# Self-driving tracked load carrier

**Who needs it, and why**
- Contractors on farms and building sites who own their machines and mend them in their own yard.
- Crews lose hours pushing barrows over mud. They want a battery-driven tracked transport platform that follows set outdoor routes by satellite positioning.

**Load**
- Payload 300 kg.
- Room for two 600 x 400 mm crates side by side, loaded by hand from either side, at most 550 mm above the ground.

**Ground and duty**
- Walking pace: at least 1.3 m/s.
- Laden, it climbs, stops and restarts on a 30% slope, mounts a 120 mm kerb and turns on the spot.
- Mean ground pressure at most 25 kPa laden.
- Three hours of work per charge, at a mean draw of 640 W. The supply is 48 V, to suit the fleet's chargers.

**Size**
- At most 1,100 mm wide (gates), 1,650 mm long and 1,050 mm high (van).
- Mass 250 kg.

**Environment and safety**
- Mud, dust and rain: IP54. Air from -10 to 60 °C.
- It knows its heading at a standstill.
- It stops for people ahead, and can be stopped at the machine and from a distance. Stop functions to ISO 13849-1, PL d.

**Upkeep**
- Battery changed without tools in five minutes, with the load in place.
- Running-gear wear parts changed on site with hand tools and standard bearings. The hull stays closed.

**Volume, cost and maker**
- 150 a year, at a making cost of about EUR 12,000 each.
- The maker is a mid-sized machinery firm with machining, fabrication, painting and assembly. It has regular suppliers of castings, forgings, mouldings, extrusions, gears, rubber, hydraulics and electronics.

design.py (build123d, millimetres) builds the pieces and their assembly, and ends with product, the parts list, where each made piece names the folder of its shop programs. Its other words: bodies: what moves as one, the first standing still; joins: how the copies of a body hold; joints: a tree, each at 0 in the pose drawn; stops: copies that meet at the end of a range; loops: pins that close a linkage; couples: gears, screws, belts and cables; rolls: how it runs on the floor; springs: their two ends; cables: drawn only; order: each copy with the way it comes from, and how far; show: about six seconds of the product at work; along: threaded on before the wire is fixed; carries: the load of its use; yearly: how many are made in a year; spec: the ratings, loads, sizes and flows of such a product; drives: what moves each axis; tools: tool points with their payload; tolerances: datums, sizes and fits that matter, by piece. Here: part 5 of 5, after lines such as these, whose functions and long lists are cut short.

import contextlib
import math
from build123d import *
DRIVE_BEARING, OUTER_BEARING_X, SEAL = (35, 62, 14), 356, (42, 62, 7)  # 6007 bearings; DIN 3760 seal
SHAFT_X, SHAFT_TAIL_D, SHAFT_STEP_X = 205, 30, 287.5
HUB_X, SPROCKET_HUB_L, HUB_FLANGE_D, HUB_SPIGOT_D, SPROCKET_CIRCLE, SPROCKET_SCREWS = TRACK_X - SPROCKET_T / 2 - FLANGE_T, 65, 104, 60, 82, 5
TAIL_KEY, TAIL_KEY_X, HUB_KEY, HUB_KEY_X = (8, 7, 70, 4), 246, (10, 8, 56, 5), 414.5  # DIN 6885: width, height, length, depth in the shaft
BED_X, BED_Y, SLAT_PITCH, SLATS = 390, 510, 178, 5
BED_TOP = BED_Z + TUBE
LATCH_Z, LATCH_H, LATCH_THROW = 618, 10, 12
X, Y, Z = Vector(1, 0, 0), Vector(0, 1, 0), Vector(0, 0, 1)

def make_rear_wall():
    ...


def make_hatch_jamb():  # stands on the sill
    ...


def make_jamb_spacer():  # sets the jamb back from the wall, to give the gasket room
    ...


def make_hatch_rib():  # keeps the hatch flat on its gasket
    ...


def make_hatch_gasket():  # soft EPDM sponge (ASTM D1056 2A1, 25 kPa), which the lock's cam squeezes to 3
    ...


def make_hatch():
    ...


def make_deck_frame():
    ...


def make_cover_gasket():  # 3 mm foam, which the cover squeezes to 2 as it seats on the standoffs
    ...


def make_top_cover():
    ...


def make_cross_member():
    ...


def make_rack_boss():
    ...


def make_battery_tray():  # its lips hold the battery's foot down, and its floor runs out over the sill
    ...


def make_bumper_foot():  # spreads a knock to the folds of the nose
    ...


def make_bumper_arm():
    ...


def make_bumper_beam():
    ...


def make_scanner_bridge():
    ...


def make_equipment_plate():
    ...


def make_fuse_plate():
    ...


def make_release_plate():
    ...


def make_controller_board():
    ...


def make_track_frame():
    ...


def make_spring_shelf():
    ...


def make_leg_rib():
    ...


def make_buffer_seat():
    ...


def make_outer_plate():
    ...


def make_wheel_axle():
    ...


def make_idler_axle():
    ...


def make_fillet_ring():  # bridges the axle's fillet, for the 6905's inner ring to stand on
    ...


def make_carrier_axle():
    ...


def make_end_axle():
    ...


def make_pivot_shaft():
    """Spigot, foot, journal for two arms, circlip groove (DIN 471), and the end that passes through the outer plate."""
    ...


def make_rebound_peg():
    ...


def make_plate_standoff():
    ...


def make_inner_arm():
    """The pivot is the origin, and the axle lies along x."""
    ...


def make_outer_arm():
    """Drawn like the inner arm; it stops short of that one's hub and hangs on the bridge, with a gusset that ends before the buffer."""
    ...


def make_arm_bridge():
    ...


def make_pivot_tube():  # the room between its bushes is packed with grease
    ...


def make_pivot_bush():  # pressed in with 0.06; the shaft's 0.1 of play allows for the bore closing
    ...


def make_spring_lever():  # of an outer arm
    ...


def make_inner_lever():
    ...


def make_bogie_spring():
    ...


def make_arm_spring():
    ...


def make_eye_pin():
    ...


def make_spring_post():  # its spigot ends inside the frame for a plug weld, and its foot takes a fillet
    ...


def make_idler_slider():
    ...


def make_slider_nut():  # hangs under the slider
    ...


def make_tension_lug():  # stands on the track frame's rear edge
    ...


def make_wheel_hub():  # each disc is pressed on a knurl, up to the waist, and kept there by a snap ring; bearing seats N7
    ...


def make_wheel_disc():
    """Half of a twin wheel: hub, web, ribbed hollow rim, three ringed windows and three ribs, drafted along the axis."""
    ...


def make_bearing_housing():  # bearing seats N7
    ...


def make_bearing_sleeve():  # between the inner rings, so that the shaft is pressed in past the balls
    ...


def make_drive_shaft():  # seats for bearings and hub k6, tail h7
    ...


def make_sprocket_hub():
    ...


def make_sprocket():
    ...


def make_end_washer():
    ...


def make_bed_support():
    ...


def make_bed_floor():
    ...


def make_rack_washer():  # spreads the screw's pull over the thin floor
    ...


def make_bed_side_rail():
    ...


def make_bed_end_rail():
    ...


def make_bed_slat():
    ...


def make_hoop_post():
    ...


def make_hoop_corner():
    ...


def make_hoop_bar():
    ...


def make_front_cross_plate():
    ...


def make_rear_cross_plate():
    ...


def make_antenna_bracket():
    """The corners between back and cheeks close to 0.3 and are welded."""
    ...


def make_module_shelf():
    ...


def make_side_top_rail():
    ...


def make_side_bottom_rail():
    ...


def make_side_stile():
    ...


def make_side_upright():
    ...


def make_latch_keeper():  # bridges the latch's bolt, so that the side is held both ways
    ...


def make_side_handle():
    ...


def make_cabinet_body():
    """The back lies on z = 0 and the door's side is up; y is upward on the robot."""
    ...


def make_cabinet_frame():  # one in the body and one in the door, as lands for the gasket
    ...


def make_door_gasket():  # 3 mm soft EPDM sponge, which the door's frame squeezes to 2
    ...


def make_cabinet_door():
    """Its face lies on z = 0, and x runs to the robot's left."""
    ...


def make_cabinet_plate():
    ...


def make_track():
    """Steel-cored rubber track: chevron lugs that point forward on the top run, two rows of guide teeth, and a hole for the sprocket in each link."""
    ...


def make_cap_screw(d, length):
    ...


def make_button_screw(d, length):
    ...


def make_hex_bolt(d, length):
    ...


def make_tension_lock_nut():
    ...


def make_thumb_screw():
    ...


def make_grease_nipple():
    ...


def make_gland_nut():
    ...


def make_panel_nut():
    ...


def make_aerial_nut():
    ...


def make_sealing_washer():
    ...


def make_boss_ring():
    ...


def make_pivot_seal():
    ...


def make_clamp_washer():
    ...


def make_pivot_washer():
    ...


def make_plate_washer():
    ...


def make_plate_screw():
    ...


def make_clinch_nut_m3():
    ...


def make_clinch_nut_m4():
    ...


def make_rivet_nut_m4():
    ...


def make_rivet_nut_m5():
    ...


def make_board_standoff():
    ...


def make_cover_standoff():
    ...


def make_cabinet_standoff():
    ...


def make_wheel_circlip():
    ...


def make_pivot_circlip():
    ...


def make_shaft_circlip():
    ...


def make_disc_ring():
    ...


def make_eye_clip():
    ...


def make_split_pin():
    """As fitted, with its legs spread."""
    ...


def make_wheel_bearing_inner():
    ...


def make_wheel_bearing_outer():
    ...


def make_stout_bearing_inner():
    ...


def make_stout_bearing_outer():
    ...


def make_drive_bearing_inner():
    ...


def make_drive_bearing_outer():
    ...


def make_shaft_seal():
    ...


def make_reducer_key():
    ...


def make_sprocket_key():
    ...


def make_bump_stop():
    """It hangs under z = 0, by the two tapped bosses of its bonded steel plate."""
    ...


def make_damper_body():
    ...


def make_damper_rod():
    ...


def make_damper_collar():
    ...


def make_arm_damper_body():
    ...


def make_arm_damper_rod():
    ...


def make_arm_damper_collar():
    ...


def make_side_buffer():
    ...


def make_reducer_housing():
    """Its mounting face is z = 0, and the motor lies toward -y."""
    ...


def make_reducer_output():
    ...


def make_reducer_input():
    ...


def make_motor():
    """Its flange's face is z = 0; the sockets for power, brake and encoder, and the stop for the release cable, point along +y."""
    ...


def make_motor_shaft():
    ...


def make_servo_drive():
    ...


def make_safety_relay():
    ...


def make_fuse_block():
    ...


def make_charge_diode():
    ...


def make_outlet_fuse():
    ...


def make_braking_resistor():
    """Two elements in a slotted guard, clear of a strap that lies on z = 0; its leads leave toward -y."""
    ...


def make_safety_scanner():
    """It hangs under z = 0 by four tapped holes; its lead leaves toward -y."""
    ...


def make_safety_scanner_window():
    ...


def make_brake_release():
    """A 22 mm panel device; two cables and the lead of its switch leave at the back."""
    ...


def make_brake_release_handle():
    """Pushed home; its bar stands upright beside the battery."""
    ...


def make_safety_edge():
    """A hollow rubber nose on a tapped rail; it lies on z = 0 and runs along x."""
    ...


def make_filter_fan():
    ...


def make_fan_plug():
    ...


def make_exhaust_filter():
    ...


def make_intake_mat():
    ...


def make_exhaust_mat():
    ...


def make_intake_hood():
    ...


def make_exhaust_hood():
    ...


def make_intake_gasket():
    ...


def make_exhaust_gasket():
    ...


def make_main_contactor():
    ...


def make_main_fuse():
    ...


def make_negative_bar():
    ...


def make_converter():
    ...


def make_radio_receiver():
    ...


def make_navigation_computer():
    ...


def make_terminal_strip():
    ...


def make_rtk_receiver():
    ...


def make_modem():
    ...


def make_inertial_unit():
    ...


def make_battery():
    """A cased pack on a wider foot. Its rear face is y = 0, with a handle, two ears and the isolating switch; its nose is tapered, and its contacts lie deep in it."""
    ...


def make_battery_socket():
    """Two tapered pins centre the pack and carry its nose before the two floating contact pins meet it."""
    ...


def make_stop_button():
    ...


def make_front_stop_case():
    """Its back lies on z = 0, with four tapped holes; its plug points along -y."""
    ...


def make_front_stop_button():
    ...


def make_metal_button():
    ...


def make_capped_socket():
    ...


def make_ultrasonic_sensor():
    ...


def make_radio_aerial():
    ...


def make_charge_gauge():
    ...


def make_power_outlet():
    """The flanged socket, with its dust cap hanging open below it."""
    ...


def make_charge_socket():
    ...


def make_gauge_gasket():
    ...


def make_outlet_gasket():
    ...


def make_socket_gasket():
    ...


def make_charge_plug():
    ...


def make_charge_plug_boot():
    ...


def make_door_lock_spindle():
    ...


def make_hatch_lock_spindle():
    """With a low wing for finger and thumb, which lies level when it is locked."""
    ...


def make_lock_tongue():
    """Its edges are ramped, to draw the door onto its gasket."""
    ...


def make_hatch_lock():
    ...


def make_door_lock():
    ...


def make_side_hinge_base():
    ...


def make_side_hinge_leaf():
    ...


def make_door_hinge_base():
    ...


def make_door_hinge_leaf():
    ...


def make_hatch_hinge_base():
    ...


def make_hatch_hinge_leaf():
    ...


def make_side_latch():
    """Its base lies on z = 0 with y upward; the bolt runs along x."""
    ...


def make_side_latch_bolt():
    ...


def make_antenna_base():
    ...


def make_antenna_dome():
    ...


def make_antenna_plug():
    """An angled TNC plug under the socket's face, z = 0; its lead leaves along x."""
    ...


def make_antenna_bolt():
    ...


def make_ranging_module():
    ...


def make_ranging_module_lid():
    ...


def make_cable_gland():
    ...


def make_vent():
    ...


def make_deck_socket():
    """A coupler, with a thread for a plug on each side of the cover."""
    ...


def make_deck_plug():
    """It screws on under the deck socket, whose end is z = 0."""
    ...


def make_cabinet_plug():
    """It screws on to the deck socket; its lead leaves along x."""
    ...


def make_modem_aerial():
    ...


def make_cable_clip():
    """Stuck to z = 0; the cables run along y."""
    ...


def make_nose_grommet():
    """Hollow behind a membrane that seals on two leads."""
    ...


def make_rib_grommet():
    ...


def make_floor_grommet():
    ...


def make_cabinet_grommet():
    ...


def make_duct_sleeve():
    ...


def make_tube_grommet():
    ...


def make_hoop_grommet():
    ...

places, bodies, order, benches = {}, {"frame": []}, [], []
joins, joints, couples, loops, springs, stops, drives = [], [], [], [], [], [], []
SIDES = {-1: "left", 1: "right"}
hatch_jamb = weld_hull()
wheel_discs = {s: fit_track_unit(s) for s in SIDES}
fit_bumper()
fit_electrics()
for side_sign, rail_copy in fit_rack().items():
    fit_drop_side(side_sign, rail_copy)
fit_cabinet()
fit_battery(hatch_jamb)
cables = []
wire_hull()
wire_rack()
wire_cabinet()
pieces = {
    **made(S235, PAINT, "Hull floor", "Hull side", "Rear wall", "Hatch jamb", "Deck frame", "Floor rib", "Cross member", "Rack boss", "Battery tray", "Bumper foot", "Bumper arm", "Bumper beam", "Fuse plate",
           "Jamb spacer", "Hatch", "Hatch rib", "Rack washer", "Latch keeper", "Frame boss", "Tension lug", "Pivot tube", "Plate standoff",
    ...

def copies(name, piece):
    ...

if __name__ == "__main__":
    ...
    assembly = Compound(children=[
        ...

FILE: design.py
        *copies("Rib grommet", make_rib_grommet()),  # Rib grommet
        places["Release plate"][0] * make_release_plate(),  # Release plate-1
        places["Battery tray"][0] * make_battery_tray(),  # Battery tray-1

        places["Fuse plate"][0] * make_fuse_plate(),  # Fuse plate-1
        *copies("Clinch nut M4", make_clinch_nut_m4()),  # Clinch nut M4
        *copies("Cross member", make_cross_member()),  # Cross member
        *copies("Rack boss", make_rack_boss()),  # Rack boss
        places["Deck frame"][0] * make_deck_frame(),  # Deck frame-1
        *copies("Cover standoff", make_cover_standoff()),  # Cover standoff
        places["Hatch jamb"][0] * make_hatch_jamb(),  # Hatch jamb-1
        places["Jamb spacer"][0] * make_jamb_spacer(),  # Jamb spacer-1
        places["Rear wall"][0] * make_rear_wall(),  # Rear wall-1
        *copies("Rivet nut M5", make_rivet_nut_m5()),  # Rivet nut M5
        *copies("Nose grommet", make_nose_grommet()),  # Nose grommet
        *copies("Cable gland", make_cable_gland()),  # Cable gland
        *copies("Gland nut", make_gland_nut()),  # Gland nut
        *copies("Track frame", make_track_frame()),  # Track frame
        *copies("End axle", make_end_axle()),  # End axle
        *copies("Pivot shaft", make_pivot_shaft()),  # Pivot shaft
        *copies("Carrier axle", make_carrier_axle()),  # Carrier axle
        *copies("Spring post", make_spring_post()),  # Spring post
        *copies("Rebound peg", make_rebound_peg()),  # Rebound peg
        *copies("Spring shelf", make_spring_shelf()),  # Spring shelf
        *copies("Leg rib", make_leg_rib()),  # Leg rib
        *copies("Buffer seat", make_buffer_seat()),  # Buffer seat
        *copies("Plate standoff", make_plate_standoff()),  # Plate standoff
        *copies("Tension lug", make_tension_lug()),  # Tension lug
        *copies("Bump stop", make_bump_stop()),  # Bump stop
        *copies("Button screw M6x12, thread lock", make_button_screw(6, 12)),  # Button screw M6x12, thread lock
        *copies("Hex bolt M10x25, thread lock", make_hex_bolt(10, 25)),  # Hex bolt M10x25, thread lock
        *copies("Reducer housing", make_reducer_housing()),  # Reducer housing
        *copies("Reducer output", make_reducer_output()),  # Reducer output
        *copies("Reducer input", make_reducer_input()),  # Reducer input
        *copies("Motor", make_motor()),  # Motor
        *copies("Motor shaft", make_motor_shaft()),  # Motor shaft
        *copies("Cap screw M8x25, thread lock", make_cap_screw(8, 25)),  # Cap screw M8x25, thread lock
        *copies("Bearing housing", make_bearing_housing()),  # Bearing housing
        *copies("Drive bearing inner", make_drive_bearing_inner()),  # Drive bearing inner
        *copies("Drive bearing outer", make_drive_bearing_outer()),  # Drive bearing outer
        *copies("Bearing sleeve", make_bearing_sleeve()),  # Bearing sleeve
        *copies("Shaft seal", make_shaft_seal()),  # Shaft seal
        *copies("Drive shaft", make_drive_shaft()),  # Drive shaft
        *copies("Shaft circlip", make_shaft_circlip()),  # Shaft circlip
        *copies("Reducer key", make_reducer_key()),  # Reducer key
        *copies("Sprocket key", make_sprocket_key()),  # Sprocket key
        *copies("Cap screw M10x35, thread lock", make_cap_screw(10, 35)),  # Cap screw M10x35, thread lock
        *copies("Sprocket hub", make_sprocket_hub()),  # Sprocket hub
        *copies("Sprocket", make_sprocket()),  # Sprocket
        *copies("End washer", make_end_washer()),  # End washer
        *copies("Hex bolt M12x25, thread lock", make_hex_bolt(12, 25)),  # Hex bolt M12x25, thread lock
        *copies("Idler slider", make_idler_slider()),  # Idler slider
        *copies("Slider nut", make_slider_nut()),  # Slider nut
        *copies("Wheel axle", make_wheel_axle()),  # Wheel axle
        *copies("Idler axle", make_idler_axle()),  # Idler axle
        *copies("Fillet ring", make_fillet_ring()),  # Fillet ring
        *copies("Stout bearing inner", make_stout_bearing_inner()),  # Stout bearing inner
        *copies("Stout bearing outer", make_stout_bearing_outer()),  # Stout bearing outer
        *copies("Clamp washer", make_clamp_washer()),  # Clamp washer
        *copies("Hex bolt M10x40, nylon patch", make_hex_bolt(10, 40)),  # Hex bolt M10x40, nylon patch
        *copies("Tension lock nut", make_tension_lock_nut()),  # Tension lock nut
        *copies("Cap screw M10x90, fully threaded", make_cap_screw(10, 90)),  # Cap screw M10x90, fully threaded
        *copies("Pivot tube", make_pivot_tube()),  # Pivot tube
        *copies("Spring lever", make_spring_lever()),  # Spring lever
        *copies("Grease nipple", make_grease_nipple()),  # Grease nipple
        *copies("Pivot bush", make_pivot_bush()),  # Pivot bush
        *copies("Pivot seal", make_pivot_seal()),  # Pivot seal
        *copies("Inner arm", make_inner_arm()),  # Inner arm
        *copies("Outer arm", make_outer_arm()),  # Outer arm
        *copies("Inner lever", make_inner_lever()),  # Inner lever
        *copies("Arm bridge", make_arm_bridge()),  # Arm bridge
        *copies("Pivot washer", make_pivot_washer()),  # Pivot washer
        *copies("Pivot circlip", make_pivot_circlip()),  # Pivot circlip
        *copies("Damper body", make_damper_body()),  # Damper body
        *copies("Damper rod", make_damper_rod()),  # Damper rod
        *copies("Bogie spring", make_bogie_spring()),  # Bogie spring
        *copies("Damper collar", make_damper_collar()),  # Damper collar
        *copies("Arm damper body", make_arm_damper_body()),  # Arm damper body
        *copies("Arm damper rod", make_arm_damper_rod()),  # Arm damper rod
        *copies("Arm spring", make_arm_spring()),  # Arm spring
        *copies("Arm damper collar", make_arm_damper_collar()),  # Arm damper collar
        *copies("Eye pin", make_eye_pin()),  # Eye pin
        *copies("Eye clip", make_eye_clip()),  # Eye clip
        *copies("Wheel hub", make_wheel_hub()),  # Wheel hub
        *copies("Wheel bearing inner", make_wheel_bearing_inner()),  # Wheel bearing inner
        *copies("Wheel bearing outer", make_wheel_bearing_outer()),  # Wheel bearing outer
        *copies("Wheel disc", make_wheel_disc()),  # Wheel disc
        *copies("Disc ring", make_disc_ring()),  # Disc ring
        *copies("Wheel circlip", make_wheel_circlip()),  # Wheel circlip
        *copies("Track", make_track()),  # Track
        *copies("Outer plate", make_outer_plate()),  # Outer plate
        *copies("Plate screw", make_plate_screw()),  # Plate screw
        *copies("Plate washer", make_plate_washer()),  # Plate washer
        *copies("Split pin", make_split_pin()),  # Split pin
        places["Bumper beam"][0] * make_bumper_beam(),  # Bumper beam-1
        *copies("Bumper arm", make_bumper_arm()),  # Bumper arm
        *copies("Bumper foot", make_bumper_foot()),  # Bumper foot
        *copies("Tube grommet", make_tube_grommet()),  # Tube grommet
        *copies("Ultrasonic sensor", make_ultrasonic_sensor()),  # Ultrasonic sensor
        *copies("Panel nut", make_panel_nut()),  # Panel nut
        places["Safety edge"][0] * make_safety_edge(),  # Safety edge-1
        places["Scanner bridge"][0] * make_scanner_bridge(),  # Scanner bridge-1
        places["Safety scanner"][0] * make_safety_scanner(),  # Safety scanner-1
        places["Safety scanner window"][0] * make_safety_scanner_window(),  # Safety scanner window-1
        *copies("Button screw M5x8, thread lock", make_button_screw(5, 8)),  # Button screw M5x8, thread lock
        places["Braking resistor"][0] * make_braking_resistor(),  # Braking resistor-1
        *copies("Button screw M5x10, thread lock", make_button_screw(5, 10)),  # Button screw M5x10, thread lock
        places["Equipment plate"][0] * make_equipment_plate(),  # Equipment plate-1
        *copies("Board standoff", make_board_standoff()),  # Board standoff
        places["Controller board"][0] * make_controller_board(),  # Controller board-1
        *copies("Cap screw M3x6, nylon patch", make_cap_screw(3, 6)),  # Cap screw M3x6, nylon patch
        *copies("Servo drive", make_servo_drive()),  # Servo drive
        places["Safety relay"][0] * make_safety_relay(),  # Safety relay-1
        places["Main contactor"][0] * make_main_contactor(),  # Main contactor-1
        places["Main fuse"][0] * make_main_fuse(),  # Main fuse-1
        places["Outlet fuse"][0] * make_outlet_fuse(),  # Outlet fuse-1
        places["Brake release"][0] * make_brake_release(),  # Brake release-1
        places["Brake release handle"][0] * make_brake_release_handle(),  # Brake release handle-1
        places["Negative bar"][0] * make_negative_bar(),  # Negative bar-1
        places["Converter"][0] * make_converter(),  # Converter-1
        places["Radio receiver"][0] * make_radio_receiver(),  # Radio receiver-1
        *copies("Cap screw M4x8, nylon patch", make_cap_screw(4, 8)),  # Cap screw M4x8, nylon patch
        places["Battery socket"][0] * make_battery_socket(),  # Battery socket-1
        places["Fuse block"][0] * make_fuse_block(),  # Fuse block-1
        places["Charge diode"][0] * make_charge_diode(),  # Charge diode-1
        *copies("Capped socket", make_capped_socket()),  # Capped socket
        *copies("Metal button", make_metal_button()),  # Metal button
        *copies("Stop button", make_stop_button()),  # Stop button
        places["Radio aerial"][0] * make_radio_aerial(),  # Radio aerial-1
        places["Aerial nut"][0] * make_aerial_nut(),  # Aerial nut-1
        places["Gauge gasket"][0] * make_gauge_gasket(),  # Gauge gasket-1
        places["Outlet gasket"][0] * make_outlet_gasket(),  # Outlet gasket-1
        places["Socket gasket"][0] * make_socket_gasket(),  # Socket gasket-1
        places["Charge gauge"][0] * make_charge_gauge(),  # Charge gauge-1
        places["Power outlet"][0] * make_power_outlet(),  # Power outlet-1
        places["Charge socket"][0] * make_charge_socket(),  # Charge socket-1
        *copies("Button screw M3x8, nylon patch", make_button_screw(3, 8)),  # Button screw M3x8, nylon patch
        places["Charge plug"][0] * make_charge_plug(),  # Charge plug-1
        places["Charge plug boot"][0] * make_charge_plug_boot(),  # Charge plug boot-1
        *copies("Cable clip", make_cable_clip()),  # Cable clip
        places["Cover gasket"][0] * make_cover_gasket(),  # Cover gasket-1
        *copies("Boss ring", make_boss_ring()),  # Boss ring
        places["Top cover"][0] * make_top_cover(),  # Top cover-1
        places["Intake gasket"][0] * make_intake_gasket(),  # Intake gasket-1
        places["Intake mat"][0] * make_intake_mat(),  # Intake mat-1
        places["Intake hood"][0] * make_intake_hood(),  # Intake hood-1
        places["Fan plug"][0] * make_fan_plug(),  # Fan plug-1
        places["Exhaust gasket"][0] * make_exhaust_gasket(),  # Exhaust gasket-1
        places["Exhaust mat"][0] * make_exhaust_mat(),  # Exhaust mat-1
        places["Exhaust hood"][0] * make_exhaust_hood(),  # Exhaust hood-1
        places["Deck plug"][0] * make_deck_plug(),  # Deck plug-1
        places["Filter fan"][0] * make_filter_fan(),  # Filter fan-1
        *copies("Button screw M4x10, nylon patch", make_button_screw(4, 10)),  # Button screw M4x10, nylon patch
        places["Exhaust filter"][0] * make_exhaust_filter(),  # Exhaust filter-1
        places["Deck socket"][0] * make_deck_socket(),  # Deck socket-1
        *copies("Vent", make_vent()),  # Vent
        places["Cabinet plug"][0] * make_cabinet_plug(),  # Cabinet plug-1
        *copies("Bed side rail", make_bed_side_rail()),  # Bed side rail
        *copies("Bed end rail", make_bed_end_rail()),  # Bed end rail
        *copies("Bed slat", make_bed_slat()),  # Bed slat
        places["Bed floor"][0] * make_bed_floor(),  # Bed floor-1
        *copies("Hoop post", make_hoop_post()),  # Hoop post
        places["Rear cross plate"][0] * make_rear_cross_plate(),  # Rear cross plate-1
        *copies("Hoop corner", make_hoop_corner()),  # Hoop corner
        *copies("Hoop bar", make_hoop_bar()),  # Hoop bar
        places["Front cross plate"][0] * make_front_cross_plate(),  # Front cross plate-1
        places["Module shelf"][0] * make_module_shelf(),  # Module shelf-1
        *copies("Rivet nut M4", make_rivet_nut_m4()),  # Rivet nut M4
        places["Duct sleeve"][0] * make_duct_sleeve(),  # Duct sleeve-1
        *copies("Bed support", make_bed_support()),  # Bed support
        *copies("Rack washer", make_rack_washer()),  # Rack washer
        *copies("Cap screw M8x60, thread lock", make_cap_screw(8, 60)),  # Cap screw M8x60, thread lock
        *copies("Antenna bracket", make_antenna_bracket()),  # Antenna bracket
        *copies("Hoop grommet", make_hoop_grommet()),  # Hoop grommet
        *copies("Antenna base", make_antenna_base()),  # Antenna base
        *copies("Antenna dome", make_antenna_dome()),  # Antenna dome
        *copies("Antenna bolt", make_antenna_bolt()),  # Antenna bolt
        *copies("Antenna plug", make_antenna_plug()),  # Antenna plug
        places["Ranging module"][0] * make_ranging_module(),  # Ranging module-1
        places["Ranging module lid"][0] * make_ranging_module_lid(),  # Ranging module lid-1
        places["Front stop case"][0] * make_front_stop_case(),  # Front stop case-1
        places["Front stop button"][0] * make_front_stop_button(),  # Front stop button-1
        *copies("Side buffer", make_side_buffer()),  # Side buffer
        *copies("Side bottom rail", make_side_bottom_rail()),  # Side bottom rail
        *copies("Side upright", make_side_upright()),  # Side upright
        *copies("Side stile", make_side_stile()),  # Side stile
        *copies("Side top rail", make_side_top_rail()),  # Side top rail
        *copies("Side handle", make_side_handle()),  # Side handle
        *copies("Latch keeper", make_latch_keeper()),  # Latch keeper
        *copies("Side hinge base", make_side_hinge_base()),  # Side hinge base
        *copies("Side hinge leaf", make_side_hinge_leaf()),  # Side hinge leaf
        *copies("Hinge screw, thread lock", make_button_screw(5, 10)),  # Hinge screw, thread lock
        *copies("Side latch", make_side_latch()),  # Side latch
        *copies("Side latch bolt", make_side_latch_bolt()),  # Side latch bolt
        *copies("Button screw M4x8, nylon patch", make_button_screw(4, 8)),  # Button screw M4x8, nylon patch
        *copies("Button screw M4x16, nylon patch", make_button_screw(4, 16)),  # Button screw M4x16, nylon patch
        places["Cabinet body"][0] * make_cabinet_body(),  # Cabinet body-1
        *copies("Clinch nut M3", make_clinch_nut_m3()),  # Clinch nut M3
        *copies("Cabinet frame", make_cabinet_frame()),  # Cabinet frame
        *copies("Cabinet standoff", make_cabinet_standoff()),  # Cabinet standoff
        places["Door gasket"][0] * make_door_gasket(),  # Door gasket-1
        places["Modem aerial"][0] * make_modem_aerial(),  # Modem aerial-1
        *copies("Button screw M3x6, sealed with thread lock", make_button_screw(3, 6)),  # Button screw M3x6, sealed with thread lock
        *copies("Floor grommet", make_floor_grommet()),  # Floor grommet
        places["Cabinet grommet"][0] * make_cabinet_grommet(),  # Cabinet grommet-1
        *copies("Sealing washer", make_sealing_washer()),  # Sealing washer
        *copies("Hex bolt M5x10, thread lock", make_hex_bolt(5, 10)),  # Hex bolt M5x10, thread lock
        places["Cabinet plate"][0] * make_cabinet_plate(),  # Cabinet plate-1
        places["Terminal strip"][0] * make_terminal_strip(),  # Terminal strip-1
        places["Navigation computer"][0] * make_navigation_computer(),  # Navigation computer-1
        places["Inertial unit"][0] * make_inertial_unit(),  # Inertial unit-1
        places["RTK receiver"][0] * make_rtk_receiver(),  # RTK receiver-1
        places["Modem"][0] * make_modem(),  # Modem-1
        places["Cabinet door"][0] * make_cabinet_door(),  # Cabinet door-1
        places["Door hinge base"][0] * make_door_hinge_base(),  # Door hinge base-1
        places["Door hinge leaf"][0] * make_door_hinge_leaf(),  # Door hinge leaf-1
        places["Door lock"][0] * make_door_lock(),  # Door lock-1
        places["Door lock spindle"][0] * make_door_lock_spindle(),  # Door lock spindle-1
        *copies("Lock tongue", make_lock_tongue()),  # Lock tongue
        *copies("Button screw M5x6, thread lock", make_button_screw(5, 6)),  # Button screw M5x6, thread lock
        *copies("Button screw M3x6, nylon patch", make_button_screw(3, 6)),  # Button screw M3x6, nylon patch
        places["Hatch gasket"][0] * make_hatch_gasket(),  # Hatch gasket-1
        places["Battery"][0] * make_battery(),  # Battery-1
        *copies("Thumb screw", make_thumb_screw()),  # Thumb screw
        places["Hatch"][0] * make_hatch(),  # Hatch-1
        places["Hatch rib"][0] * make_hatch_rib(),  # Hatch rib-1
        places["Hatch hinge base"][0] * make_hatch_hinge_base(),  # Hatch hinge base-1
        places["Hatch hinge leaf"][0] * make_hatch_hinge_leaf(),  # Hatch hinge leaf-1
        places["Hatch lock"][0] * make_hatch_lock(),  # Hatch lock-1
        places["Hatch lock spindle"][0] * make_hatch_lock_spindle(),  # Hatch lock spindle-1
    ])

LATCHES = [f"{side} {end} latch" for side in SIDES.values() for end in ("front", "rear")]
product = {
    "name": "Tracked heavy-duty transport robot, outdoor",
    "yearly": 150,
    "pieces": pieces,
    "bodies": bodies,
    "joins": joins,
    "joints": joints,
    "stops": stops,
    "loops": loops,
    "couples": couples,
    "springs": springs,
    "drives": drives,
    "tools": [{"on": "Bed slat-3", "at": [0, 0, BED_TOP], "payload_kg": 300}],
    "carries": [{"on": [f"Bed slat-{k + 1}" for k in range(SLATS)], "newtons": 2950}],
    "rolls": {"along": list(Y), "wheels": [[f"{side} road wheel {k}", wheel_discs[s][f"road wheel {k}"]] for s, side in SIDES.items() for k in (1, 6)], "driven_by": "left road wheel 1"},
    "tolerances": {"Drive shaft": {"features": [{"at": [0, DRIVE_BEARING[0] / 2, HUB_KEY_X - SHAFT_X], "size": [-0.008, 0.008]}, {"at": [0, SHAFT_TAIL_D / 2, TAIL_KEY_X - SHAFT_X], "size": [-0.011, 0.01]}]},  # 35 k6 and 30 h7
                   "Sprocket hub": {"features": [{"at": [0, DRIVE_BEARING[0] / 2, SPROCKET_HUB_L / 2], "size": "H7"}]}},
    "cables": cables,
    "order": order,
    "show": [
        {"move": {"left sprocket": 540, "right sprocket": 540}, "seconds": 1.8},
        {"move": {latch: LATCH_THROW for latch in LATCHES}, "seconds": 0.3},
        {"move": {"left drop side": 110, "right drop side": 110}, "seconds": 1.1},
        {"move": {"left drop side": 0, "right drop side": 0}, "seconds": 1},
        {"move": {latch: 0 for latch in LATCHES}, "seconds": 0.3},
        {"move": {"left sprocket": 0, "right sprocket": 0}, "seconds": 1.6},
    ],
    "spec": {"size": [1000, 1465, 950], "grams": 292000, "volts": 48, "watts": 640, "ip": 54, "run_hours": 3, "use": "vehicle, outdoor", "celsius": [-10, 60]},  # watts: the mean draw over a charge; the motors are rated 3000 together
}
